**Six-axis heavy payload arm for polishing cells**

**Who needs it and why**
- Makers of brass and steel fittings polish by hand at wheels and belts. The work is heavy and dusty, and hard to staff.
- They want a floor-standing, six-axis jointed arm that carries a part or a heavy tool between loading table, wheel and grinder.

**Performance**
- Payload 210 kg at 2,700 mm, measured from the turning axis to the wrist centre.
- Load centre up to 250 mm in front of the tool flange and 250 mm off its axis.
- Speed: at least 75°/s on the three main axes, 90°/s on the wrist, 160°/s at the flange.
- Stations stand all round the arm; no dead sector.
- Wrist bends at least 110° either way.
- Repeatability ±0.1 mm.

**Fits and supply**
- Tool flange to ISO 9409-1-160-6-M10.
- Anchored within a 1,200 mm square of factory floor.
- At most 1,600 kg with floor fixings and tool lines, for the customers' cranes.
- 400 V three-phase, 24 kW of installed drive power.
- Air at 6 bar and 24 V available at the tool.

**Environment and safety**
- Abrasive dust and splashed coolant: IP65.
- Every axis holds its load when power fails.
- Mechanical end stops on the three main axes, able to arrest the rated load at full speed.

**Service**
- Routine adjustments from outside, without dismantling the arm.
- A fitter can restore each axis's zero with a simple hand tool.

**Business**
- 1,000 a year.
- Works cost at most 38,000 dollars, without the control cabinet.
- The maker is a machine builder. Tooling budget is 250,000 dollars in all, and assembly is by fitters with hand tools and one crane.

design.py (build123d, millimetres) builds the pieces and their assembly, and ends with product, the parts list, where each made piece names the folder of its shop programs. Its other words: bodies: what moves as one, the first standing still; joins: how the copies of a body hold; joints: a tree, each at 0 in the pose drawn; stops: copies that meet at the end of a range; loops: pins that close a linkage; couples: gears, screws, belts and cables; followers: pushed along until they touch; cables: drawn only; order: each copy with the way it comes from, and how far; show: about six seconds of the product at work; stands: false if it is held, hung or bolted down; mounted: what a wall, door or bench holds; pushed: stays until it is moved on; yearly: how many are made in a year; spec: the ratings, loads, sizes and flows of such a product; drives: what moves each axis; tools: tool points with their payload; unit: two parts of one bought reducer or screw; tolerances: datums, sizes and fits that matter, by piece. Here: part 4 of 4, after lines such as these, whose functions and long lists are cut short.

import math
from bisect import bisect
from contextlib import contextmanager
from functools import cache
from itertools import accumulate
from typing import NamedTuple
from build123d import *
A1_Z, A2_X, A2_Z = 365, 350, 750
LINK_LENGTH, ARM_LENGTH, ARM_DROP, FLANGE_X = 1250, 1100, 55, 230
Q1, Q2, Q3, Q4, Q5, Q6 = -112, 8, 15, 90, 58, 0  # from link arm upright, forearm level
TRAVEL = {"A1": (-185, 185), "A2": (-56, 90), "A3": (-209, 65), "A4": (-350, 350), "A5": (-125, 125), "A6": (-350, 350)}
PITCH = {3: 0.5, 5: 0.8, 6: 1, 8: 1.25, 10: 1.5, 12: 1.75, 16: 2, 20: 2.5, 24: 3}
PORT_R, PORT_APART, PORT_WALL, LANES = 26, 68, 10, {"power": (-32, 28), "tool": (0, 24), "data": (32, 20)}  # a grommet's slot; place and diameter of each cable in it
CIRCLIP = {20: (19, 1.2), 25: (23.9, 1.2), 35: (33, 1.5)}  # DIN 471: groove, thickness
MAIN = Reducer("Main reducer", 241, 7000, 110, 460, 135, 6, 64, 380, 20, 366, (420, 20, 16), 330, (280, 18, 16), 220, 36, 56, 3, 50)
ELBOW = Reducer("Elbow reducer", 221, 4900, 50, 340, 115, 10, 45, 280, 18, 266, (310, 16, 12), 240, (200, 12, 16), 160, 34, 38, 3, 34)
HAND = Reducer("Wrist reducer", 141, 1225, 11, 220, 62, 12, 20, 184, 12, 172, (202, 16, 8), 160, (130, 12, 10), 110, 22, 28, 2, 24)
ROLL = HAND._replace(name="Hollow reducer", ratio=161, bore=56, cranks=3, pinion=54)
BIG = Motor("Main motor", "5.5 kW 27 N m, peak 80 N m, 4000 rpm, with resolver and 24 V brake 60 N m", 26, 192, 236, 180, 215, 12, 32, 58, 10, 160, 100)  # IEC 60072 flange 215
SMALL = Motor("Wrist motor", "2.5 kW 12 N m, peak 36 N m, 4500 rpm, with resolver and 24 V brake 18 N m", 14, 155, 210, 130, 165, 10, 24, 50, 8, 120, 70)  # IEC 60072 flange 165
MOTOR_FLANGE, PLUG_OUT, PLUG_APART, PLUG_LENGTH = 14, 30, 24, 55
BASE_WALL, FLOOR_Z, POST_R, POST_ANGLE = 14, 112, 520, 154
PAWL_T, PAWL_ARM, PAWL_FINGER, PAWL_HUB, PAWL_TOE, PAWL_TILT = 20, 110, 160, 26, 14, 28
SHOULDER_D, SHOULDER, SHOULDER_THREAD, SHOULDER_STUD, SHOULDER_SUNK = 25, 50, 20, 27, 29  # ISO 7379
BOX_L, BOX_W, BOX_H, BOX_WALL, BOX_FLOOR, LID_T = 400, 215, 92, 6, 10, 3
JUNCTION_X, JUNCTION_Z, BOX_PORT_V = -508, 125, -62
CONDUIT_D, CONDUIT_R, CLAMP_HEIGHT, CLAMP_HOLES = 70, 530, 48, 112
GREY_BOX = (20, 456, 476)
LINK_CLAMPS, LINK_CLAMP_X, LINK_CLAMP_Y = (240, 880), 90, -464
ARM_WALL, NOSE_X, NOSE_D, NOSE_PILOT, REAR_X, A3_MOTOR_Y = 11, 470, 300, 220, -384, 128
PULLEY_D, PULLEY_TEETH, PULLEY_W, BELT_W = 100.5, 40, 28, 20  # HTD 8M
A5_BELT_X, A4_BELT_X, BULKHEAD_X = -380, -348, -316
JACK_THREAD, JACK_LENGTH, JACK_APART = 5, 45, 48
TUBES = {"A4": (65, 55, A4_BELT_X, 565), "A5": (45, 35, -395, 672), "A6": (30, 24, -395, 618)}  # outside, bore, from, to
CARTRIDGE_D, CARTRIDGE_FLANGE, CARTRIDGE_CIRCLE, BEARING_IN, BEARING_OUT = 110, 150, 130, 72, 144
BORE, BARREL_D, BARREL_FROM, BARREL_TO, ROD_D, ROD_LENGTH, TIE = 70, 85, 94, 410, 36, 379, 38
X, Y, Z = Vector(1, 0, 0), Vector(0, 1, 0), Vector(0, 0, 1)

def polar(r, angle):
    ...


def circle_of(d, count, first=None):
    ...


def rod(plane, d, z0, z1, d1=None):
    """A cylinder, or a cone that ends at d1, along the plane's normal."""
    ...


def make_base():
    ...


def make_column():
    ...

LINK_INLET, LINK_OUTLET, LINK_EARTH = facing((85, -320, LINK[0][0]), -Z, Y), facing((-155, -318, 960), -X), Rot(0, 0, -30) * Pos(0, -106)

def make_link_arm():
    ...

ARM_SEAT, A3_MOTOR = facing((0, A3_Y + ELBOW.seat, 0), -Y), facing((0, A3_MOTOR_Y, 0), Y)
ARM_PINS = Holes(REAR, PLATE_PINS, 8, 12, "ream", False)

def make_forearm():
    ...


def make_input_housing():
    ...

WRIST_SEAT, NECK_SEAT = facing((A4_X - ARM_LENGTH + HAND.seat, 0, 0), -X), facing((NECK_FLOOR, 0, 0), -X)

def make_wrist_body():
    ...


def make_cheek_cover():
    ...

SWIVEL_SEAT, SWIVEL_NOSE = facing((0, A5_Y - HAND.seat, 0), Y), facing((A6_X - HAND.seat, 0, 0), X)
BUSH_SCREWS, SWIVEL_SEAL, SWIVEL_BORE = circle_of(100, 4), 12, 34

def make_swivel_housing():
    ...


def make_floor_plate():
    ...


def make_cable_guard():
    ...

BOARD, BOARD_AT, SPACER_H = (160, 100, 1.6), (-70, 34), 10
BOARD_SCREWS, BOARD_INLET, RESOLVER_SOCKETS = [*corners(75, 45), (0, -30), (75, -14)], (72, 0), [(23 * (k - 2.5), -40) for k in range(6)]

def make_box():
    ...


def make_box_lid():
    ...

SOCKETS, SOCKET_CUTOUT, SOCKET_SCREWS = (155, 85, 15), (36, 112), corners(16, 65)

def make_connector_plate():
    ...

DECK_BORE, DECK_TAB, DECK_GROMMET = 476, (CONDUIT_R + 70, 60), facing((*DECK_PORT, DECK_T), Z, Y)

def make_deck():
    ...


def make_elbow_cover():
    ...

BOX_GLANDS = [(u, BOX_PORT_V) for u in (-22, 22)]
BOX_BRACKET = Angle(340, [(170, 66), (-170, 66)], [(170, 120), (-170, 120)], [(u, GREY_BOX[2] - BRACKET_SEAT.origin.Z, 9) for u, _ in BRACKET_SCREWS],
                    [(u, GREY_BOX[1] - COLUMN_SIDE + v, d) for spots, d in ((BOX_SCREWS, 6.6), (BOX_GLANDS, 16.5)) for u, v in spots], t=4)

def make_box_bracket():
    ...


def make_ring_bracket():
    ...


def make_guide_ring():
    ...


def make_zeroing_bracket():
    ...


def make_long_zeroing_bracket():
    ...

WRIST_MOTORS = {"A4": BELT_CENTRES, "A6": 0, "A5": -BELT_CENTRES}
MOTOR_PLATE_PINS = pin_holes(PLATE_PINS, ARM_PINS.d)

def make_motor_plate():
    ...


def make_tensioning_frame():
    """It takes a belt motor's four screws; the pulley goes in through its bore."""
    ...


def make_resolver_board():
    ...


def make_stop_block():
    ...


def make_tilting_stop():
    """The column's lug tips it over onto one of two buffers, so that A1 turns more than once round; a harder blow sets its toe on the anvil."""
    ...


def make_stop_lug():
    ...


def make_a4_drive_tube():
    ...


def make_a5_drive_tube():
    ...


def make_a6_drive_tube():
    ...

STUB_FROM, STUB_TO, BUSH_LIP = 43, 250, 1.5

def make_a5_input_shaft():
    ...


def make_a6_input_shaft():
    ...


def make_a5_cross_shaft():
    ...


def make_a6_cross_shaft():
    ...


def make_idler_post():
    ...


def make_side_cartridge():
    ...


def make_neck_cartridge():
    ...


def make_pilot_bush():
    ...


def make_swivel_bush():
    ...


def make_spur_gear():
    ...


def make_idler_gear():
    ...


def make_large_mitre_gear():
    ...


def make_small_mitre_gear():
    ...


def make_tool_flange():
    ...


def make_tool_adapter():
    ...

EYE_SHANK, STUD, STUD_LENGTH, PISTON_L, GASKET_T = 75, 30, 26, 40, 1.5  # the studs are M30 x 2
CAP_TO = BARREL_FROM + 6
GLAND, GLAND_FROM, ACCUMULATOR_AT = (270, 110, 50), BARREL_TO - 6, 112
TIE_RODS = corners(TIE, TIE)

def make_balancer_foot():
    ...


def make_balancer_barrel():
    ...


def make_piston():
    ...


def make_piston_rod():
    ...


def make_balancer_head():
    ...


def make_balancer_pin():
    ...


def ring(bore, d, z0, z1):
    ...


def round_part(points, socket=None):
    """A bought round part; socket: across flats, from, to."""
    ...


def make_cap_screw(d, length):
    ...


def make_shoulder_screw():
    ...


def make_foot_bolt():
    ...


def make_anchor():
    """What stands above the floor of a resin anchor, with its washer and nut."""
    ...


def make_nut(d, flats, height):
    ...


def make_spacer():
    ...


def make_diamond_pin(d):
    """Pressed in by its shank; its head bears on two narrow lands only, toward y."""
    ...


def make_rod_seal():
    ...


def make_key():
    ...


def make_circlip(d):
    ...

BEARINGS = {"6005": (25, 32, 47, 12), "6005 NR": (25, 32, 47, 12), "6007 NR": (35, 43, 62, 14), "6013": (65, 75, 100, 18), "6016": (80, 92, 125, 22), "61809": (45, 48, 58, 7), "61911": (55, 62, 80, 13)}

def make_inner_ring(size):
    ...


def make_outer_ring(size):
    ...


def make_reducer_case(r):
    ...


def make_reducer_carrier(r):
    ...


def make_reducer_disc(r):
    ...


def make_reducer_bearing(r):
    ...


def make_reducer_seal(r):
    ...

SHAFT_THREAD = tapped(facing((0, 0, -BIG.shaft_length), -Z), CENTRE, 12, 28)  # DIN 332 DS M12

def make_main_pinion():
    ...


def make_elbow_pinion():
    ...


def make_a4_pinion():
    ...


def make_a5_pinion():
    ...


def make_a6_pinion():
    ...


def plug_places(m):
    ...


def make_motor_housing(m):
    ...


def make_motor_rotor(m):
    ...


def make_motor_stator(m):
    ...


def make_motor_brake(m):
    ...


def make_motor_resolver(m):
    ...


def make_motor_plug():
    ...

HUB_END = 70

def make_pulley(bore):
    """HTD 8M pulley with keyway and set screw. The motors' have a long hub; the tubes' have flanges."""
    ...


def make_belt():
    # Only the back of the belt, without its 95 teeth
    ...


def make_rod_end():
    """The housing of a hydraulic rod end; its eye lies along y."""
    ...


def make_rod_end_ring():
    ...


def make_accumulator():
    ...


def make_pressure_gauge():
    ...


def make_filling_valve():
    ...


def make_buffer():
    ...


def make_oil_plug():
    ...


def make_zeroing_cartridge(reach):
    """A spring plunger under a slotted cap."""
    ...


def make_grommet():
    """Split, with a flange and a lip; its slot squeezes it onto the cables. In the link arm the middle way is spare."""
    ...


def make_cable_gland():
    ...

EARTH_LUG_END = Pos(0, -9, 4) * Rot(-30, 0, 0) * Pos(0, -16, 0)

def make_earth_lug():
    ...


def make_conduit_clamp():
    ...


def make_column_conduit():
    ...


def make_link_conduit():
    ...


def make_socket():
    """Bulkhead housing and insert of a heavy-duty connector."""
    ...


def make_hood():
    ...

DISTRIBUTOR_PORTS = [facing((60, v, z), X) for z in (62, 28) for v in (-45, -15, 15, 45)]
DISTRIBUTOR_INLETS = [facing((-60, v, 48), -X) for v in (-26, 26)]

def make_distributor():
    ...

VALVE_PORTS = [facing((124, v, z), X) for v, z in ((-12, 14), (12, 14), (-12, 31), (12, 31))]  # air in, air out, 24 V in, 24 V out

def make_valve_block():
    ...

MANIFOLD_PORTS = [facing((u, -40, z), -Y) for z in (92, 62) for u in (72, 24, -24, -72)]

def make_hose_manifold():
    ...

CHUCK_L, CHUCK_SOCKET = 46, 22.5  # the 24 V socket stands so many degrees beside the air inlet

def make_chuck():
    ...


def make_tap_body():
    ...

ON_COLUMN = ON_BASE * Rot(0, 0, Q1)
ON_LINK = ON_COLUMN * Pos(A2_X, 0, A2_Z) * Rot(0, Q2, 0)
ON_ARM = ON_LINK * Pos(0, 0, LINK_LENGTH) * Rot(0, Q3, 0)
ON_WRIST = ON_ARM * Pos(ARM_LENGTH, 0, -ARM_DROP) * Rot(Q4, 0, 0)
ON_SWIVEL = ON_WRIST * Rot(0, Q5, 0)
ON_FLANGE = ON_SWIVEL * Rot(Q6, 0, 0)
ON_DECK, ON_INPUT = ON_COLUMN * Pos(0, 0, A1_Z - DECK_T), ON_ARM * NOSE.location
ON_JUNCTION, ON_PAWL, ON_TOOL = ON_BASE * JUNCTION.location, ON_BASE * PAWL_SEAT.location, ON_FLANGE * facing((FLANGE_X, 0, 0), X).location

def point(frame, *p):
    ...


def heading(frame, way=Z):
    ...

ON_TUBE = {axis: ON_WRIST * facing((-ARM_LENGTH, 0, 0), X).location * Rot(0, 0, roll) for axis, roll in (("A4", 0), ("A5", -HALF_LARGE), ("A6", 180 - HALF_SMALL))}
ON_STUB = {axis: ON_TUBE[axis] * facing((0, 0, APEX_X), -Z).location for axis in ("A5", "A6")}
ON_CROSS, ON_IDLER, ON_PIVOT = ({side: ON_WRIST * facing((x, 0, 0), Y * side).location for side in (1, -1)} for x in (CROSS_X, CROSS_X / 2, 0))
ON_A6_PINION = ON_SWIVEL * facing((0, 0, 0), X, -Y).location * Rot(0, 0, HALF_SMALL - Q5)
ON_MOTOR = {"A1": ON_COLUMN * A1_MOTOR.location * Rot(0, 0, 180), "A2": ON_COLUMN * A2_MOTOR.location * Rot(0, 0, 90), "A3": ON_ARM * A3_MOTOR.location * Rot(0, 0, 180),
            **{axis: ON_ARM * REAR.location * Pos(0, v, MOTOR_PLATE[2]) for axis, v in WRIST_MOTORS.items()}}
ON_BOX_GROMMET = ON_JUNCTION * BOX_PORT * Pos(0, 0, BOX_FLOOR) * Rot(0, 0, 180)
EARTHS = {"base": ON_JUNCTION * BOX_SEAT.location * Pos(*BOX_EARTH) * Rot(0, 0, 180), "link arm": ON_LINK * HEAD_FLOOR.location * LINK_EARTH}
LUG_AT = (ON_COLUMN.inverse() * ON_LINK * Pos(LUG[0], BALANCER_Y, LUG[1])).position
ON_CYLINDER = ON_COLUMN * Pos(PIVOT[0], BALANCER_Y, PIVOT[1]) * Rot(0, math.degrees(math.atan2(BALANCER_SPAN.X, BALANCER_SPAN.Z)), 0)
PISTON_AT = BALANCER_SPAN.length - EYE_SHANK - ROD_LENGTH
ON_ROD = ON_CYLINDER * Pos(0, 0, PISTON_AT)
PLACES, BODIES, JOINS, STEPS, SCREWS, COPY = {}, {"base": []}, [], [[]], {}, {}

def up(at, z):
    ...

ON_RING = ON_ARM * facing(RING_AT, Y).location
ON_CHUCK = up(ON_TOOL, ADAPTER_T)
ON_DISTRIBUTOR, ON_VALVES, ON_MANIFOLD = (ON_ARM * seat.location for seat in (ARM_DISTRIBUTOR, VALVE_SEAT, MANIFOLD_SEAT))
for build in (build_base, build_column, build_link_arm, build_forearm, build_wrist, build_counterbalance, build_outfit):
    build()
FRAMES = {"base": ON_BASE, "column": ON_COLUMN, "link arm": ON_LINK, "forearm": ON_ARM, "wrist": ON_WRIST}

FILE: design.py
def by(on, *points):
    """Points of a cable's way in a link's own frame: x, y, z and, where it matters, a direction."""
    return [[on, point(FRAMES[on], *p[:3]), *([heading(FRAMES[on], Vector(p[3:]).normalized())] if p[3:] else [])] for p in points]


def end(on, frame, way):
    return [[on, point(frame), heading(frame, way)]]


def plug(axis, k):
    return end("column" if axis < "A3" else "forearm", up(ON_MOTOR[axis] * plug_places(BIG if axis < "A4" else SMALL)[k], -PLUG_LENGTH), Z)


def cable(d, *runs, finish="black rubber"):
    through = [list(p) for run in runs for p in run]
    for k, p in enumerate(through):
        if len(p) == 2:
            before, here, after = (Vector(through[j][1]) for j in (max(k - 1, 0), k, min(k + 1, len(through) - 1)))
            p.append([round(v, 4) for v in sum((leg.normalized() for leg in (here - before, after - here) if leg.length), Vector()).normalized()])
    return {"d": d, "finish": finish, "through": through}


def round_a1(on, r, z, angles):
    way = math.copysign(90, angles[-1] - angles[0])
    return by(on, *[(*polar(r, a), z, *polar(1, a + way), 0) for a in angles])


def gripped(on, grommet, kind, way):
    return end(on, grommet * Pos(LANES[kind][0], 0, -PORT_WALL / 2), way)


def a1_loop(kind, z):
    """From the junction box through the floor of the base, round the slack loop behind the guard, and up through the deck."""
    lane = LANES[kind][0]
    return (gripped("base", ON_BOX_GROMMET, kind, -Z) + by("base", (-410 + lane / 2, lane / 2 - 72, FLOOR_Z, 0.2, -1, 0.7))
            + round_a1("base", 438, z, (215, 240, 267)) + by("base", (*polar(364, 280.5), z, *polar(1, 87), 0))
            + round_a1("base", 268, z, (267, 230, 195, 160, 125)) + gripped("column", ON_DECK * DECK_GROMMET.location, kind, Z))


def a2_loop(lane):
    return by("column", (290, lane - 75, 436, 1, 0.1, 0), (505, lane - 95, 492 - 0.8 * lane, 0.2, -1, 0.2), (470, -290 - lane, 545 - lane / 2))


def to_forearm(kind, lane, k):
    """Out of the column, up through the hollow link arm, and over the elbow."""
    return (by("column", (150, -122 + lane / 3, 452 - lane / 2)) + a2_loop(lane)
            + gripped("link arm", ON_LINK * LINK_INLET.location, kind, -Z) + by("link arm", (20, -330 - lane, 400, 0, 0, 1), (0, -325 - lane, 820, 0, 0, 1))
            + gripped("link arm", ON_LINK * LINK_OUTLET.location, kind, Z) + by("link arm", (-300, -300 - lane, 1200, 0, 0, 1))
            + by("forearm", (-110 - lane, -230, 250)) + end("forearm", ON_DISTRIBUTOR * DISTRIBUTOR_INLETS[k].location, -Z))


def branch(k):
    return end("forearm", ON_DISTRIBUTOR * DISTRIBUTOR_PORTS[k].location, Z)


def in_box(u, v, z, way):
    return end("base", ON_JUNCTION * Pos(u, v, z), way)


def coiled(run, radius=15, turns=32, thirds=0):
    """A coiled hose along a curve from the first of four points to the last; thirds of a turn set it off from another."""
    a, b, c, d = (Vector(p[1]) for p in run)
    points = []
    for k in range(3 * turns + 1):
        t = k / (3 * turns)
        along = ((b - a) * (1 - t) ** 2 + (c - b) * 2 * t * (1 - t) + (d - c) * t * t) * 3
        out = along.cross(Vector(heading(ON_ARM, Y))).normalized().rotate(Axis((0, 0, 0), along), 120 * (k + thirds))
        at = a * (1 - t) ** 3 + b * 3 * t * (1 - t) ** 2 + c * 3 * t * t * (1 - t) + d * t ** 3 + out * radius
        way = (along.normalized().cross(out) * radius + along / (2 * math.pi * turns)).normalized()
        points.append([run[0][0], [round(v, 1) for v in at], [round(v, 3) for v in way]])
    return points


BOARD_TOP, CONDUIT_Z, LINK_CONDUIT = BOX_FLOOR + SPACER_H + BOARD[2], A1_Z + CLAMP_HEIGHT, (LINK_CLAMP_X, LINK_CLAMP_Y - CLAMP_HEIGHT)
POWER_SPLICE, DATA_SPLICE, FAN_OUT = (-342, -30, 470, 0, 0, 1), (-338, 28, 470, 0, 0, 1), (-32, BOX_PORT_V, 32)
HOSE_COLOURS = ("#1ea0d2", "#e6eaee", "#a0bee6", "#b49bb4", "#1ea0d2", "#2850a0", "#c8d2e1", "#e6eaee")
EARTH_COLOUR = "#8cb428 plastic"
CABLES = [
    cable(LANES["power"][1], in_box(SOCKETS[0] - 17, -54, 82, -X), a1_loop("power", 160), by("column", POWER_SPLICE, (-250, -90, 585, 1, -0.5, 0), (-40, -140, 520)), to_forearm("power", 26, 1)),
    cable(LANES["data"][1], in_box(*FAN_OUT, -Z), a1_loop("data", 205), by("column", DATA_SPLICE, (-230, -60, 620, 1, -0.6, 0), (-40, -140, 560)), to_forearm("data", -26, 0)),
    *[cable(44, a2_loop(lane), gripped("link arm", up(ON_LINK * LINK_INLET.location, 14), kind, -Z)) for kind, lane in (("power", 26), ("data", -26))],  # their sleeves
    *[cable(3, in_box(*FAN_OUT, Z), in_box(BOARD_AT[0] + u, BOARD_AT[1] + v, BOARD_TOP + 4, -Z)) for u, v in RESOLVER_SOCKETS],
    cable(6, in_box(SOCKETS[1], 34, 76, -Z), in_box(BOARD_AT[0] + BOARD_INLET[0], BOARD_AT[1], BOARD_TOP + 4, -X)),
    cable(14, by("column", POWER_SPLICE, (-270, -26, 530, 1, 0, -0.3), (-175, -24, 468, 1, 0, 0)), plug("A1", 1)),
    cable(9, by("column", DATA_SPLICE, (-260, 20, 520, 1, 0, -0.3), (-170, 24, 478, 1, 0, 0)), plug("A1", 0)),
    cable(14, by("column", POWER_SPLICE, (-200, 100, 590), (20, 128, 592, 1, 0, 0), (300, 128, 596, 1, 0, 0.1)), plug("A2", 0)),
    cable(9, by("column", DATA_SPLICE, (-200, 104, 612), (20, 128, 616, 1, 0, 0), (260, 134, 618, 1, 0, 0)), plug("A2", 1)),
    cable(14, branch(4), by("forearm", (-70, 150, 170), (-126, 150, 80, 0, 0, -1)), plug("A3", 1)),
    cable(9, branch(0), by("forearm", (-100, 165, 200), (-150, 160, 30, 0.2, 0, -1)), plug("A3", 0)),
    *[cable((12, 9)[k], branch(port + 4 * (1 - k)), by("forearm", (-240, 165, 130 + v / 3 - 20 * k), (REAR_X, 132, v - ARM_DROP + PLUG_APART * (1 - 2 * k), -1, 0, 0)), plug(axis, k))
      for axis, port in (("A4", 1), ("A6", 2), ("A5", 3)) for v in [-WRIST_MOTORS[axis]] for k in (0, 1)],
    cable(LANES["tool"][1], in_box(SOCKETS[2] - 12, -54, 76, -Z), a1_loop("tool", 250), by("column", (-425, 30, 432, -1, 0.6, 0)), round_a1("column", CONDUIT_R, CONDUIT_Z, (160, 143))),
    *[cable(8, end("column", ON_COLUMN * Pos(*GREY_BOX) * Pos(*spot, -BOX_BRACKET.t - 25), -Z), by("column", (-120, 400 + spot[0] / 3, 385, -1, 0, 0), (-400, 230 + spot[0] / 3, 400)),
            round_a1("column", CONDUIT_R - 18, CONDUIT_Z + spot[0] / 4, (149, 143))) for spot in BOX_GLANDS],
    cable(6, in_box(SOCKETS[0], 20, 76, -Z), end("base", EARTHS["base"] * EARTH_LUG_END, Y), finish=EARTH_COLOUR),
    cable(6, by("link arm", (0, -351, 820, 0, 0, 1), (-70, -280, 1050)), end("link arm", EARTHS["link arm"] * EARTH_LUG_END, Y), finish=EARTH_COLOUR),  # branches from the motor harness
    cable(56, round_a1("column", CONDUIT_R, CONDUIT_Z, range(144, -1, -9)), by("column", (520, -200, 440), (490, -440, 640)),
          by("link arm", (*LINK_CONDUIT, LINK_CLAMPS[0] - 40, 0, 0, 1), (*LINK_CONDUIT, LINK_CLAMPS[1] + 40, 0, 0, 1)),
          by("forearm", (-70, -600, -70), (40, -630, 140), (330, -450, 225), (500, -290, 262)), end("forearm", ON_RING, Z), end("forearm", up(ON_RING, 50), Z)),
    # Air lines for further tools, parked on the coupling plate; their run from the valves to the guide ring is left out
    *[cable(14, end("forearm", ON_RING * Pos(*spot, 50), Z), by("forearm", (540 + spot[0], 30, 215 - spot[1]), (420 - 9 * k, 150 + 4 * (k % 4), 165 - spot[1]),
                                                                 (port.origin.X + 270, 150 + port.origin.Z, 20 + 12 * (k % 4))),
            end("forearm", ON_MANIFOLD * port.location, -Z), finish=f"{colour} plastic")
      for k, (spot, port, colour) in enumerate(zip(circle_of(40, 8), MANIFOLD_PORTS, HOSE_COLOURS))],
    cable(8, end("forearm", up(ON_RING, 50), Z), by("forearm", (470, -20, 240)), end("forearm", ON_VALVES * VALVE_PORTS[0].location, -Z), finish="#e6eaee plastic"),
    cable(6, end("forearm", ON_RING * Pos(0, -8, 50), Z), by("forearm", (470, -15, 256)), end("forearm", ON_VALVES * VALVE_PORTS[2].location, -Z)),
    # Air to the mandrel, and the 24 V lead wound with its hose
    *[cable(5, end("forearm", ON_VALVES * VALVE_PORTS[port].location, Z), coiled(by("forearm", (560, 150, 190), (660, 170, -50), (900, 230, -240), (1175, 300, -170)), thirds=thirds),
            end("flange", ON_CHUCK * Rot(0, 0, beside) * Pos(-56, 0, 28), X))
      for port, thirds, beside in ((1, 0, 0), (3, 2, CHUCK_SOCKET))],
]


def copies(piece, shape):
    return [at * shape for at in PLACES[piece]]


if __name__ == "__main__":
    assembly = Compound(children=[
        *copies("Floor plate", make_floor_plate()),  # Floor plate
        *copies("Resin anchor", make_anchor()),  # Resin anchor
        *copies("Locating pin", rod(Plane.XY, 20, 0, 40)),  # Locating pin
        *copies("Base", make_base()),  # Base
        *copies("Oil plug", make_oil_plug()),  # Oil plug
        *copies("Foot washer", ring(25, 44, 0, 4)),  # Foot washer
        *copies("Foot bolt", make_foot_bolt()),  # Foot bolt
        *copies("Main reducer case", make_reducer_case(MAIN)),  # Main reducer case
        *copies("Main reducer carrier", make_reducer_carrier(MAIN)),  # Main reducer carrier
        *copies("Main reducer lip seal", make_reducer_seal(MAIN)),  # Main reducer lip seal
        *copies("Main reducer O-ring", Solid.make_torus(MAIN.spigot / 2 - 1.2, 1.5)),  # Main reducer O-ring
        *copies("Main reducer bearing", make_reducer_bearing(MAIN)),  # Main reducer bearing
        *copies("Main reducer disc", make_reducer_disc(MAIN)),  # Main reducer disc
        *copies("Stop buffer", make_buffer()),  # Stop buffer
        *copies("Tilting stop", make_tilting_stop()),  # Tilting stop
        *copies("Shoulder screw", make_shoulder_screw()),  # Shoulder screw
        *copies("Cable guard", make_cable_guard()),  # Cable guard
        *copies("Junction box", make_box()),  # Junction box
        *copies("Harness grommet", make_grommet()),  # Harness grommet
        *copies("Earth lug", make_earth_lug()),  # Earth lug
        *copies("Board spacer", make_spacer()),  # Board spacer
        *copies("Resolver board", make_resolver_board()),  # Resolver board
        *copies("Connector plate", make_connector_plate()),  # Connector plate
        *copies("Connector socket", make_socket()),  # Connector socket
        *copies("Connector hood", make_hood()),  # Connector hood
        *copies("Column", make_column()),  # Column
        *copies("Deck", make_deck()),  # Deck
        *copies("Stop lug", make_stop_lug()),  # Stop lug
        *copies("Stop block", make_stop_block()),  # Stop block
        *copies("Main motor stator", make_motor_stator(BIG)),  # Main motor stator
        *copies("Main motor rotor", make_motor_rotor(BIG)),  # Main motor rotor
        *copies("Main motor housing", make_motor_housing(BIG)),  # Main motor housing
        *copies("Main motor brake", make_motor_brake(BIG)),  # Main motor brake
        *copies("Main motor resolver", make_motor_resolver(BIG)),  # Main motor resolver
        *copies("Main motor bearing", ring(35.05, 72, 0, 16)),  # Main motor bearing
        *copies("Motor plug", make_motor_plug()),  # Motor plug
        *copies("Main pinion", make_main_pinion()),  # Main pinion
        *copies("Link arm", make_link_arm()),  # Link arm
        *copies("Forearm", make_forearm()),  # Forearm
        *copies("Elbow shaft seal", ring(35, 52, 0, 7)),  # Elbow shaft seal
        *copies("Elbow reducer case", make_reducer_case(ELBOW)),  # Elbow reducer case
        *copies("Elbow reducer carrier", make_reducer_carrier(ELBOW)),  # Elbow reducer carrier
        *copies("Elbow reducer lip seal", make_reducer_seal(ELBOW)),  # Elbow reducer lip seal
        *copies("Elbow reducer O-ring", Solid.make_torus(ELBOW.spigot / 2 - 1.2, 1.5)),  # Elbow reducer O-ring
        *copies("Elbow reducer bearing", make_reducer_bearing(ELBOW)),  # Elbow reducer bearing
        *copies("Elbow reducer disc", make_reducer_disc(ELBOW)),  # Elbow reducer disc
        *copies("A4 drive tube", make_a4_drive_tube()),  # A4 drive tube
        *copies("Bearing 6013 inner ring", make_inner_ring("6013")),  # Bearing 6013 inner ring
        *copies("Bearing 6013 outer ring", make_outer_ring("6013")),  # Bearing 6013 outer ring
        *copies("Parallel key", make_key()),  # Parallel key
        *copies("A4 tube pulley", make_pulley(TUBES["A4"][0])),  # A4 tube pulley
        *copies("Set screw", round_part([(0, -12), (4, -12), (6, -11), (6, 0), (0, 0)], (3, -3, 0))),  # Set screw
        *copies("Toothed belt", make_belt()),  # Toothed belt
        *copies("A5 drive tube", make_a5_drive_tube()),  # A5 drive tube
        *copies("Bearing 61809 inner ring", make_inner_ring("61809")),  # Bearing 61809 inner ring
        *copies("Bearing 61809 outer ring", make_outer_ring("61809")),  # Bearing 61809 outer ring
        *copies("A5 tube pulley", make_pulley(TUBES["A5"][0])),  # A5 tube pulley
        *copies("A6 drive tube", make_a6_drive_tube()),  # A6 drive tube
        *copies("Dowel 8", rod(Plane.XY, 8, 0, 20)),  # Dowel 8
        *copies("Diamond pin 8", make_diamond_pin(8)),  # Diamond pin 8
        *copies("Motor plate", make_motor_plate()),  # Motor plate
        *copies("Tensioning frame", make_tensioning_frame()),  # Tensioning frame
        *copies("Wrist motor stator", make_motor_stator(SMALL)),  # Wrist motor stator
        *copies("Wrist motor rotor", make_motor_rotor(SMALL)),  # Wrist motor rotor
        *copies("Wrist motor housing", make_motor_housing(SMALL)),  # Wrist motor housing
        *copies("Wrist motor brake", make_motor_brake(SMALL)),  # Wrist motor brake
        *copies("Wrist motor resolver", make_motor_resolver(SMALL)),  # Wrist motor resolver
        *copies("Wrist motor bearing", ring(35.05, 72, 0, 16)),  # Wrist motor bearing
        *copies("Motor pulley", make_pulley(SMALL.shaft)),  # Motor pulley
        *copies("Elbow cover", make_elbow_cover()),  # Elbow cover
        *copies("Elbow pinion", make_elbow_pinion()),  # Elbow pinion
        *copies("Wrist body", make_wrist_body()),  # Wrist body
        *copies("A5 input shaft", make_a5_input_shaft()),  # A5 input shaft
        *copies("Flanged bush", round_part([(20.04, -20), (23, -20), (23, 0), (30, 0), (30, BUSH_LIP), (20.04, BUSH_LIP)])),  # Flanged bush
        *copies("Circlip 35", make_circlip(35)),  # Circlip 35
        *copies("Bearing 6007 NR inner ring", make_inner_ring("6007 NR")),  # Bearing 6007 NR inner ring
        *copies("Bearing 6007 NR outer ring", make_outer_ring("6007 NR")),  # Bearing 6007 NR outer ring
        *copies("Neck cartridge", make_neck_cartridge()),  # Neck cartridge
        *copies("Large mitre gear", make_large_mitre_gear()),  # Large mitre gear
        *copies("A6 input shaft", make_a6_input_shaft()),  # A6 input shaft
        *copies("Circlip 20", make_circlip(20)),  # Circlip 20
        *copies("Small mitre gear", make_small_mitre_gear()),  # Small mitre gear
        *copies("A6 shaft seal", ring(23.9, 35.1, 0, 7)),  # A6 shaft seal
        *copies("Swivel housing", make_swivel_housing()),  # Swivel housing
        *copies("A6 pinion", make_a6_pinion()),  # A6 pinion
        *copies("Bearing 6005 NR inner ring", make_inner_ring("6005 NR")),  # Bearing 6005 NR inner ring
        *copies("Bearing 6005 NR outer ring", make_outer_ring("6005 NR")),  # Bearing 6005 NR outer ring
        *copies("Swivel bush", make_swivel_bush()),  # Swivel bush
        *copies("Circlip 25", make_circlip(25)),  # Circlip 25
        *copies("Wrist reducer case", make_reducer_case(HAND)),  # Wrist reducer case
        *copies("Wrist reducer carrier", make_reducer_carrier(HAND)),  # Wrist reducer carrier
        *copies("Wrist reducer lip seal", make_reducer_seal(HAND)),  # Wrist reducer lip seal
        *copies("Wrist reducer O-ring", Solid.make_torus(HAND.spigot / 2 - 1.2, 1.5)),  # Wrist reducer O-ring
        *copies("Wrist reducer bearing", make_reducer_bearing(HAND)),  # Wrist reducer bearing
        *copies("Wrist reducer disc", make_reducer_disc(HAND)),  # Wrist reducer disc
        *copies("Tool flange", make_tool_flange()),  # Tool flange
        *copies("Bearing 6016 inner ring", make_inner_ring("6016")),  # Bearing 6016 inner ring
        *copies("Bearing 6016 outer ring", make_outer_ring("6016")),  # Bearing 6016 outer ring
        *copies("Swivel shaft seal", ring(95, 125, 0, SWIVEL_SEAL)),  # Swivel shaft seal
        *copies("A5 cross shaft", make_a5_cross_shaft()),  # A5 cross shaft
        *copies("Side cartridge", make_side_cartridge()),  # Side cartridge
        *copies("A6 cross shaft", make_a6_cross_shaft()),  # A6 cross shaft
        *copies("A5 pinion", make_a5_pinion()),  # A5 pinion
        *copies("Pilot bush", make_pilot_bush()),  # Pilot bush
        *copies("Idler post", make_idler_post()),  # Idler post
        *copies("Spur gear", make_spur_gear()),  # Spur gear
        *copies("Idler gear", make_idler_gear()),  # Idler gear
        *copies("Bearing 6005 inner ring", make_inner_ring("6005")),  # Bearing 6005 inner ring
        *copies("Bearing 6005 outer ring", make_outer_ring("6005")),  # Bearing 6005 outer ring
        *copies("Cheek cover", make_cheek_cover()),  # Cheek cover
        *copies("Hollow reducer case", make_reducer_case(ROLL)),  # Hollow reducer case
        *copies("Hollow reducer carrier", make_reducer_carrier(ROLL)),  # Hollow reducer carrier
        *copies("Hollow reducer lip seal", make_reducer_seal(ROLL)),  # Hollow reducer lip seal
        *copies("Hollow reducer O-ring", Solid.make_torus(ROLL.spigot / 2 - 1.2, 1.5)),  # Hollow reducer O-ring
        *copies("Hollow reducer bearing", make_reducer_bearing(ROLL)),  # Hollow reducer bearing
        *copies("Hollow reducer disc", make_reducer_disc(ROLL)),  # Hollow reducer disc
        *copies("Input housing", make_input_housing()),  # Input housing
        *copies("Bearing 61911 inner ring", make_inner_ring("61911")),  # Bearing 61911 inner ring
        *copies("Bearing 61911 outer ring", make_outer_ring("61911")),  # Bearing 61911 outer ring
        *copies("Wrist shaft seal", ring(55, 80, 0, 8)),  # Wrist shaft seal
        *copies("A4 pinion", make_a4_pinion()),  # A4 pinion
        *copies("A5 tube seal", ring(44.9, 52, 0, 4)),  # A5 tube seal
        *copies("Balancer foot", make_balancer_foot()),  # Balancer foot
        *copies("Balancer barrel", make_balancer_barrel()),  # Balancer barrel
        *copies("Piston", make_piston()),  # Piston
        *copies("Piston seal", Solid.make_torus(33, 2.5)),  # Piston seal
        *copies("Piston rod", make_piston_rod()),  # Piston rod
        *copies("Balancer head", make_balancer_head()),  # Balancer head
        *copies("Rod seal", make_rod_seal()),  # Rod seal
        *copies("Barrel gasket", ring(BORE, BARREL_D, 0, GASKET_T)),  # Barrel gasket
        *copies("Accumulator", make_accumulator()),  # Accumulator
        *copies("Filling valve", make_filling_valve()),  # Filling valve
        *copies("Pressure gauge", make_pressure_gauge()),  # Pressure gauge
        *copies("Tie rod", rod(Plane.XY, 12, -390, 0)),  # Tie rod
        *copies("Tie rod nut", make_nut(12, 18, 10.8)),  # Tie rod nut
        *copies("Rod end", make_rod_end()),  # Rod end
        *copies("Rod end ring", make_rod_end_ring()),  # Rod end ring
        *copies("Balancer pin", make_balancer_pin()),  # Balancer pin
        *copies("Zeroing bracket", make_zeroing_bracket()),  # Zeroing bracket
        *copies("Zeroing cartridge", make_zeroing_cartridge(22)),  # Zeroing cartridge
        *copies("Long zeroing bracket", make_long_zeroing_bracket()),  # Long zeroing bracket
        *copies("Long zeroing cartridge", make_zeroing_cartridge(47)),  # Long zeroing cartridge
        *copies("Box bracket", make_box_bracket()),  # Box bracket
        *copies("Conduit clamp", make_conduit_clamp()),  # Conduit clamp
        *copies("Column conduit", make_column_conduit()),  # Column conduit
        *copies("Link conduit", make_link_conduit()),  # Link conduit
        *copies("Terminal box", make_box()),  # Terminal box
        *copies("Box nut", make_nut(6, 10, 5.2)),  # Box nut
        *copies("Cable gland", make_cable_gland()),  # Cable gland
        *copies("Gland nut", make_nut(16, 19, 3)),  # Gland nut
        *copies("Box lid", make_box_lid()),  # Box lid
        *copies("Ring bracket", make_ring_bracket()),  # Ring bracket
        *copies("Guide ring", make_guide_ring()),  # Guide ring
        *copies("Harness distributor", make_distributor()),  # Harness distributor
        *copies("Valve block", make_valve_block()),  # Valve block
        *copies("Hose manifold", make_hose_manifold()),  # Hose manifold
        *copies("Diamond pin 10", make_diamond_pin(10)),  # Diamond pin 10
        *copies("Tool adapter", make_tool_adapter()),  # Tool adapter
        *copies("Mandrel chuck", make_chuck()),  # Mandrel chuck
        *copies("Tap body", make_tap_body()),  # Tap body
        *copies("Cap screw M3x6", make_cap_screw(3, 6)),  # Cap screw M3x6
        *copies("Cap screw M5x10", make_cap_screw(5, 10)),  # Cap screw M5x10
        *copies("Cap screw M5x45, thread lock", make_cap_screw(JACK_THREAD, JACK_LENGTH)),  # Cap screw M5x45, thread lock
        *copies("Cap screw M6x12", make_cap_screw(6, 12)),  # Cap screw M6x12
        *copies("Cap screw M6x16", make_cap_screw(6, 16)),  # Cap screw M6x16
        *copies("Cap screw M6x20", make_cap_screw(6, 20)),  # Cap screw M6x20
        *copies("Cap screw M6x25", make_cap_screw(6, 25)),  # Cap screw M6x25
        *copies("Cap screw M8x16", make_cap_screw(8, 16)),  # Cap screw M8x16
        *copies("Cap screw M8x20", make_cap_screw(8, 20)),  # Cap screw M8x20
        *copies("Cap screw M8x20, thread lock", make_cap_screw(8, 20)),  # Cap screw M8x20, thread lock
        *copies("Cap screw M8x25", make_cap_screw(8, 25)),  # Cap screw M8x25
        *copies("Cap screw M8x30", make_cap_screw(8, 30)),  # Cap screw M8x30
        *copies("Cap screw M8x35", make_cap_screw(8, 35)),  # Cap screw M8x35
        *copies("Cap screw M10x25", make_cap_screw(10, 25)),  # Cap screw M10x25
        *copies("Cap screw M10x30", make_cap_screw(10, 30)),  # Cap screw M10x30
        *copies("Cap screw M10x40", make_cap_screw(10, 40)),  # Cap screw M10x40
        *copies("Cap screw M12x30", make_cap_screw(12, 30)),  # Cap screw M12x30
        *copies("Cap screw M12x55", make_cap_screw(12, 55)),  # Cap screw M12x55
        *copies("Cap screw M12x120", make_cap_screw(12, 120)),  # Cap screw M12x120
        *copies("Cap screw M12x120, thread lock", make_cap_screw(12, 120)),  # Cap screw M12x120, thread lock
        *copies("Cap screw M12x260, thread lock", make_cap_screw(12, 260)),  # Cap screw M12x260, thread lock
        *copies("Cap screw M16x55", make_cap_screw(16, 55)),  # Cap screw M16x55
        *copies("Cap screw M16x70", make_cap_screw(16, 70)),  # Cap screw M16x70
    ])

# ================================================================== the product
ORANGE, BLACK, GREY = "#f4581c paint", "#1c2024 paint", "#9fb4be paint"
IRON, CAST_ALLOY, ALLOY, SHEET_ALLOY = "ductile iron", "aluminium A356", "aluminium 6061-T6", "aluminium 5052-H32"
MILD, TUBE_STEEL, C45, TOUGH, GEAR_STEEL = "mild steel S235", "structural steel S355", "steel C45", "alloy steel 42CrMo4", "case-hardening steel 16MnCr5"
# The A356 castings come from the foundry in temper T6, the 42CrMo4 bar and plate quenched and tempered; neither is a step of the shop's
MADE = [
    (IRON, ORANGE, ["Base", "Column", "Link arm"]),
    (CAST_ALLOY, ORANGE, ["Forearm", "Input housing", "Wrist body", "Cheek cover", "Swivel housing"]),
    (SHEET_ALLOY, ORANGE, ["Deck", "Elbow cover"]), (SHEET_ALLOY, GREY, ["Box lid"]), (ALLOY, ORANGE, ["Motor plate"]),
    (MILD, "#3c4448 paint", ["Floor plate"]), (MILD, BLACK, ["Connector plate", "Box bracket", "Ring bracket"]), ("steel DC01", BLACK, ["Cable guard"]),
    (MILD, "zinc steel", ["Zeroing bracket", "Long zeroing bracket"]), ("acetal (POM)", "black plastic", ["Guide ring"]),
    (C45, ORANGE, ["Stop block"]), (C45, "blackened steel", ["Balancer foot", "Balancer head"]), (C45, "nickel", ["Tool flange"]), (C45, "steel", ["Idler post"]), (IRON, "cast iron", ["Piston"]),
    (TUBE_STEEL, "steel", ["A4 drive tube", "A5 drive tube", "A6 drive tube"]), (TUBE_STEEL, BLACK, ["Balancer barrel"]),
    (TOUGH, "steel", ["A5 input shaft", "A6 input shaft", "A5 cross shaft", "A6 cross shaft"]), (TOUGH, "blackened steel", ["Balancer pin", "Stop lug", "Tilting stop"]), (TOUGH, "chrome", ["Piston rod"]),
    (GEAR_STEEL, "steel", ["Spur gear", "Idler gear", "Large mitre gear", "Small mitre gear"]),
    (ALLOY, "aluminium", ["Side cartridge", "Neck cartridge", "Pilot bush", "Swivel bush", "Tool adapter"]),
    ("FR4", "green plastic", ["Resolver board"]),
]


def thread(d, start, end, male=True, pitch=None):
    ends = [list(p) if isinstance(p, (tuple, list)) else [0, 0, p] for p in (start, end)]
    return {"male": male, "d": d, "pitch": pitch or PITCH[d], "from": ends[0], "to": ends[1]}


def bought(name, finish, grams, *threads, **words):
    return {"bought": name, "finish": finish, "grams": round(grams), **({"threads": list(threads)} if threads else {}), **words}


def reducer_name(r):
    return f"cycloidal reducer, size {r.d}, ratio {r.ratio}, rated {r.rated} N m"


PIECES = {name: {"folder": name.lower().replace(" ", "_"), "material": material, "finish": finish} for material, finish, names in MADE for name in names}
PIECES |= {name: {"folder": "box", "material": CAST_ALLOY, "finish": finish} for name, finish in (("Junction box", BLACK), ("Terminal box", GREY))}
PIECES["Tensioning frame"] = {"folder": "tensioning_frame", "material": MILD, "finish": "zinc steel"}
PIECES["Piston"]["threads"] = [thread(24, PISTON_L, 0, False)]
PIECES["Piston rod"]["threads"] = [thread(24, 2, PISTON_L - 6), thread(STUD, ROD_LENGTH + 4, ROD_LENGTH + STUD_LENGTH, pitch=2)]
PIECES["Balancer foot"]["threads"] = [thread(STUD, EYE_SHANK - 4, EYE_SHANK - STUD_LENGTH, pitch=2), *[thread(12, (*s, CAP_TO), (*s, EYE_SHANK), False) for s in TIE_RODS]]
PIECES |= {name: {"bought": f"ISO4762 M{d}x{length}"} for name, (d, length) in SCREWS.items()}
for r in (MAIN, ELBOW, HAND, ROLL):
    circle, count, m = r.carrier_bolts
    PIECES |= {
        f"{r.name} case": bought(reducer_name(r), "#55524f paint" if r.d > 300 else ORANGE, 396 * r.kg, material=TOUGH),
        f"{r.name} carrier": bought(reducer_name(r), "steel", 310 * r.kg, *[thread(m, (*s, 0), (*s, 1 - 2 * m), False) for s in circle_of(circle, count)], material=TOUGH),
        f"{r.name} disc": bought(reducer_name(r), "steel", 130 * r.kg),
        f"{r.name} bearing": bought(reducer_name(r), "chrome", 15 * r.kg),
        f"{r.name} lip seal": bought(reducer_name(r), "black rubber", 2 * r.kg, material="rubber FKM"),
        f"{r.name} O-ring": bought(reducer_name(r), "black rubber", r.spigot / 36, material="rubber NBR"),
    }
for motor in (BIG, SMALL):
    title = f"AC servo motor 400 V {motor.rating}"
    sockets = [thread(23, point(at), point(at, 0, 0, -10), pitch=1) for at in plug_places(motor)]
    PIECES[f"{motor.name} housing"] = bought(title, "#26242a paint", 240 * motor.kg, *sockets, material=CAST_ALLOY)
    PIECES |= {f"{motor.name} {part}": bought(title, finish, share * motor.kg) for part, finish, share in (
        ("stator", "copper", 370), ("rotor", "steel", 260), ("brake", "blackened steel", 95), ("resolver", "brass", 9), ("bearing", "chrome", 13))}
PIECES[f"{BIG.name} rotor"]["threads"] = [thread(SHAFT_THREAD.d, -BIG.shaft_length, SHAFT_THREAD.depth - BIG.shaft_length, False)]
for size, (bore, _, outside, width) in BEARINGS.items():
    entry = bought(f"ball bearing {size}, {bore} x {outside} x {width}", "steel", (outside ** 2 - bore ** 2) * width / 470)
    PIECES |= {f"Bearing {size} inner ring": entry, f"Bearing {size} outer ring": entry}
PIECES |= {f"Circlip {d}": bought(f"circlip DIN 471 {d} x {t}", "blackened steel", d / 10, material="spring steel", flexible=True) for d, (_, t) in CIRCLIP.items()}
PIECES |= {name: bought(f"timing pulley HTD 8M, 40 teeth, bore {bore} with keyway", "aluminium", 480, *[thread(6, (-28, 0, z) if z > PULLEY_W else (-46, 0, z), (-bore / 2, 0, z), False) for z in heights])
           for name, bore, heights in (("A4 tube pulley", 65, [PULLEY_W / 2]), ("A5 tube pulley", 45, [PULLEY_W / 2]), ("Motor pulley", 24, [PULLEY_W / 2, HUB_END - PULLEY_W / 2]))}
PIECES |= {
    "Main pinion": bought(reducer_name(MAIN), "steel", 2000), "Elbow pinion": bought(reducer_name(ELBOW), "steel", 2130), "A4 pinion": bought(reducer_name(ROLL), "steel", 655),
    "A5 pinion": bought(reducer_name(HAND), "steel", 445), "A6 pinion": bought(reducer_name(HAND), "steel", 650),
    "Foot bolt": {"bought": "ISO4017 M24x80"}, "Foot washer": bought("washer ISO 7089 24", "zinc steel", 32), "Locating pin": {"bought": "ISO2338 20x40"},
    "Dowel 8": {"bought": "ISO2338 8x20"}, "Set screw": {"bought": "ISO4026 M6x12"},
    "Tie rod": {"bought": "ROD M12x390"}, "Tie rod nut": {"bought": "ISO4032 M12"}, "Box nut": {"bought": "ISO4032 M6"}, "Piston seal": {"bought": "ORING 61x5"},
    "Shoulder screw": bought("shoulder screw ISO 7379 25 x 50, M20, 12.9", "blackened steel", 370, thread(SHOULDER_THREAD, 0, -SHOULDER_STUD)),
    **{f"Diamond pin {d}": bought(f"diamond locating pin {d} x 20, hardened and ground", "steel", d * d / 10) for d in (8, 10)},
    "Resin anchor": bought("resin anchor M20 with nut and washer", "zinc steel", 200),
    "Parallel key": bought("parallel key DIN 6885 A 6 x 6 x 14", "steel", 4),
    "Board spacer": bought("hexagon spacer M3 x 10, male and female", "brass", 2, thread(3, 0, -5), thread(3, SPACER_H, 3, False)),
    "Oil plug": bought("magnetic oil plug M16 with sealing ring", "blackened steel", 22, thread(16, 0, -10)),
    "Stop buffer": bought("polyurethane buffer 40 x 20 with stud M10", "black rubber", 60, thread(10, 0, -13), material="TPU"),
    "Zeroing cartridge": bought("gauge cartridge M16 with cap, reach 22", "stainless steel", 70, thread(16, 0, -12)),
    "Long zeroing cartridge": bought("gauge cartridge M16 with cap, reach 47", "stainless steel", 76, thread(16, 0, -12)),
    "Motor plug": bought("circular plug M23, keyed, 630 V 30 A", "#4a4640 paint", 110, thread(23, 0, -10, False, 1)),
    "Elbow shaft seal": bought("radial shaft seal 35 x 52 x 7", "black rubber", 14, material="rubber FKM"),
    "Wrist shaft seal": bought("radial shaft seal 55 x 80 x 8", "black rubber", 32, material="rubber FKM"),
    "Swivel shaft seal": bought("radial shaft seal 95 x 125 x 12", "black rubber", 95, material="rubber FKM"),
    "A5 tube seal": bought("radial shaft seal 45 x 52 x 4", "black rubber", 4, material="rubber FKM"),
    "A6 shaft seal": bought("radial shaft seal 24 x 35 x 7", "black rubber", 7, material="rubber FKM"),
    "Harness grommet": bought("split oval cable grommet with strain relief, three ways", "black rubber", 120, material="rubber NBR"),
    "Cable gland": {"bought": "GLAND M16"}, "Gland nut": bought("lock nut for cable gland M16 x 1.5", "brass", 3, thread(16, 0, 3, False, 1.5)),
    "Earth lug": bought("ring cable lug M6 for 10 mm2, protective earth", "copper", 6, material="copper"),
    "Flanged bush": bought("flanged plain bush 20 x 23 x 21.5", "bronze", 18, material="phosphor bronze"),
    "Toothed belt": bought("toothed belt HTD 760-8M-20", "black rubber", 85, material="rubber CR"),
    "Rod end": bought("hydraulic rod end, bore 40, M30 x 2", "blackened steel", 1500, thread(STUD, EYE_SHANK, 47, False, 2)), "Rod end ring": bought("hydraulic rod end, bore 40, M30 x 2", "chrome", 240),
    "Rod seal": bought("rod seal 36 x 44 x 7", "black rubber", 4, material="rubber NBR"), "Barrel gasket": bought("copper sealing ring 70 x 85 x 1.5", "copper", 24, material="copper"),
    "Accumulator": bought("diaphragm accumulator 0.75 l, 250 bar", BLACK, 2800, thread(20, 0, -16), material=TOUGH),
    "Pressure gauge": bought("pressure gauge 40, 250 bar", "stainless steel", 90, thread(12, 0, -8)), "Filling valve": bought("hydraulic filling valve M12", "zinc steel", 45, thread(12, 0, -8)),
    "Connector socket": bought("heavy-duty connector 24 B, bulkhead housing with insert, 690 V 40 A", "#55595c paint", 380),
    "Connector hood": bought("heavy-duty connector 24 B, hood with insert and gland", BLACK, 520),
    "Conduit clamp": bought("conduit clip NW 70", "black plastic", 170, material="PA6"),
    "Column conduit": bought("corrugated conduit NW 70, 1.3 m", "black plastic", 700, material="TPU"), "Link conduit": bought("corrugated conduit NW 70, 0.7 m", "black plastic", 380, material="TPU"),
    "Harness distributor": bought("terminal enclosure with glands, 690 V 40 A", "#d8dad6 paint", 1100),
    "Valve block": bought("valve terminal, six 5/2 valves, 24 V", "#b4b8b0 paint", 2400), "Hose manifold": bought("coupling plate with eight hose couplings", "aluminium", 1000),
    "Mandrel chuck": bought("pneumatic expanding mandrel clamp, 26 mm, with 24 V sensor socket", "blackened steel", 2400),
    "Tap body": bought("tap body, the workpiece", "brass", 1400, material="brass CC754S", prop=True),
}


def hinge(name, on, moves, frame, way=Z, **words):
    return {"name": name, "type": "hinge", "on": on, "moves": moves, "at": point(frame), "axis": heading(frame, way), **words}


def main_axis(name, on, moves, frame, way, pose):
    return hinge(name, on, moves, frame, way, range=[end - pose for end in TRAVEL[name]])


def shaft_hinge(name, on, frame):
    return hinge(name, on, name, frame)


def mesh(follows, drive, kind, ratio=-1):
    return {"follows": follows, "drive": drive, "ratio": ratio, "between": [COPY[follows, kind], COPY[drive, kind]]}


# axis: reducer, what carries its pinion, rated and peak torque, speed
# At full reach and load A2 bears 11.5 kN m, of which the counterbalance takes 7.
DRIVES = {"A1": (MAIN, "A1 rotor", 5500, 16000, 86), "A2": (MAIN, "A2 rotor", 5500, 16000, 84), "A3": (ELBOW, "A3 rotor", 4900, 12000, 84),
          "A4": (ROLL, "A4 shaft", 1225, 3060, 100), "A5": (HAND, "A5 pinion", 1225, 3060, 110), "A6": (HAND, "A6 pinion", 1225, 3060, 184)}

product = {
    "name": "Six-axis heavy payload industrial robot arm",
    "yearly": 1000,
    "pieces": PIECES,
    "bodies": BODIES,
    "joins": JOINS,

    "joints": [
        main_axis("A1", "base", "column", up(ON_COLUMN, A1_Z), Z, Q1),
        main_axis("A2", "column", "link arm", ON_LINK, Y, Q2),
        main_axis("A3", "link arm", "forearm", ON_ARM * Pos(ARM_SEAT.origin), Y, Q3),
        main_axis("A4", "forearm", "wrist", ON_WRIST * Pos(WRIST_SEAT.origin), X, Q4),
        main_axis("A5", "wrist", "swivel", ON_SWIVEL, Y, Q5),
        main_axis("A6", "swivel", "flange", ON_FLANGE * Pos(SWIVEL_NOSE.origin), X, Q6),
        *[shaft_hinge(f"{axis} rotor", on, ON_MOTOR[axis]) for axis, on in (("A1", "column"), ("A2", "column"), ("A3", "forearm"), ("A4", "forearm"), ("A5", "forearm"))],
        shaft_hinge("A4 shaft", "forearm", up(ON_TUBE["A4"], BULKHEAD_X)),
        # These two run in the wrist in front and in the forearm behind; the A6 motor's rotor is part of its shaft
        *[shaft_hinge(f"{axis} shaft", "wrist", up(at, BEARING_IN)) for axis, at in ON_STUB.items()],
        *[shaft_hinge(name, "wrist", up(at, BEARING_OUT)) for name, at in (("A5 cross shaft", ON_CROSS[1]), ("A5 idler", ON_IDLER[1]), ("A5 pinion", ON_PIVOT[1]),
                                                                            ("A6 cross shaft", ON_CROSS[-1]), ("A6 idler", ON_IDLER[-1]), ("A6 pivot shaft", ON_PIVOT[-1]))],
        shaft_hinge("A6 pinion", "swivel", up(ON_A6_PINION, BEARING_IN)),
        hinge("A1 stop", "base", "A1 stop", up(ON_PAWL, PAWL_T / 2), range=[-2 * PAWL_TILT, 0]),
        hinge("balancer pivot", "column", "cylinder", ON_CYLINDER, Y, range=[-14, 20]),
        {"name": "balancer stroke", "type": "slide", "on": "cylinder", "moves": "rod", "at": point(ON_ROD), "axis": heading(ON_ROD),
         "range": [BARREL_FROM - PISTON_AT, BARREL_TO + GASKET_T - PISTON_L - PISTON_AT]},
    ],
    "stops": [{"joint": "balancer stroke", "at": BARREL_FROM - PISTON_AT, "between": ["Piston-1", "Balancer foot-1"]},
              {"joint": "balancer stroke", "at": BARREL_TO + GASKET_T - PISTON_L - PISTON_AT, "between": ["Piston-1", "Balancer head-1"]},
              *[{"joint": "A1 stop", "at": at, "between": ["Tilting stop-1", buffer]} for at, buffer in zip((-2 * PAWL_TILT, 0), COPY["A1", "buffers"])]],
    "followers": [{"joint": "A1 stop", "between": ["Tilting stop-1", COPY["A1", "lug"]], "pushed": True}],
    "loops": [{"between": ["rod", "link arm"], "at": point(ON_COLUMN, *LUG_AT), "axis": heading(ON_COLUMN, Y)}],
    "couples": [
        *[{"follows": carries, "drive": axis, "ratio": r.ratio * (1 if axis == "A6" else -1), "between": [COPY[axis, "pinion"], COPY[axis, "output"]], "unit": True} for axis, (r, carries, *_) in DRIVES.items()],
        mesh("A5 idler", "A5 pinion", "spur"), mesh("A5 cross shaft", "A5 idler", "spur"), mesh("A5 shaft", "A5 cross shaft", "mitre"),
        mesh("A6 pivot shaft", "A6 pinion", "mitre"), mesh("A6 idler", "A6 pivot shaft", "spur"), mesh("A6 cross shaft", "A6 idler", "spur"), mesh("A6 shaft", "A6 cross shaft", "mitre"),
        *[{"follows": f"{axis} rotor", "drive": f"{axis} shaft", "between": [COPY[axis, "motor pulley"], COPY[axis, "pulley"]], "belt": COPY[axis, "belt"]} for axis in ("A4", "A5")],
    ],
    "drives": [{"joint": axis, "by": [COPY[axis, "stator"], COPY[axis, "rotor"]], "rated": rated, "peak": peak, "speed": speed, "brake": True, **({"with": "A4"} if axis in ("A5", "A6") else {})}
               for axis, (_, _, rated, peak, speed) in DRIVES.items()],
    "tools": [{"on": "Tool flange-1", "at": point(ON_TOOL), "payload_kg": 210}],
    # The two pin holes that locate the motor plate are reamed through jig-ground bushes, in both pieces.
    "tolerances": {name: {"features": [{"at": point(mouth.location, 0, 0, -pins.depth / 2), "size": "H7", "position": 0.04} for mouth in pins.mouths]}
                   for name, pins in (("Forearm", ARM_PINS), ("Motor plate", MOTOR_PLATE_PINS))},
    "cables": CABLES,
    "order": STEPS[0],
    "show": [
        {"move": {"A2": 8, "A3": -6, "A5": -20, "A6": 120}, "seconds": 1},
        {"move": {"A4": -70, "A5": 15, "A6": -60}, "seconds": 1},
        {"move": {"A1": 100, "A2": -20, "A3": -15, "A4": -88, "A5": -70, "A6": 90}, "seconds": 1.5},
        {"move": {"A1": 190, "A2": 25, "A3": -5, "A5": -12, "A6": 0}, "seconds": 1.5},
        {"move": {"A1": 0, "A2": 0, "A3": 0, "A4": 0, "A5": 0, "A6": 0}, "seconds": 2.5},
    ],
    "stands": False,
    "mounted": [name for name in BODIES["base"] if name.startswith(("Floor plate", "Resin anchor"))],
    "spec": {"grams": 1370000, "volts": 400, "watts": 24000, "mates": [["Tool flange-1", "PCD 160"]], "loads": [{"in": "Balancer barrel-1", "bar": 150}],
             "flows": [{"of": "oil", "bar": 150, "in": point(ON_CYLINDER, 27, 0, BARREL_TO - 10), "out": point(ON_CYLINDER, ACCUMULATOR_AT, 0, GLAND_FROM - 10), "bore": 5}]},
}
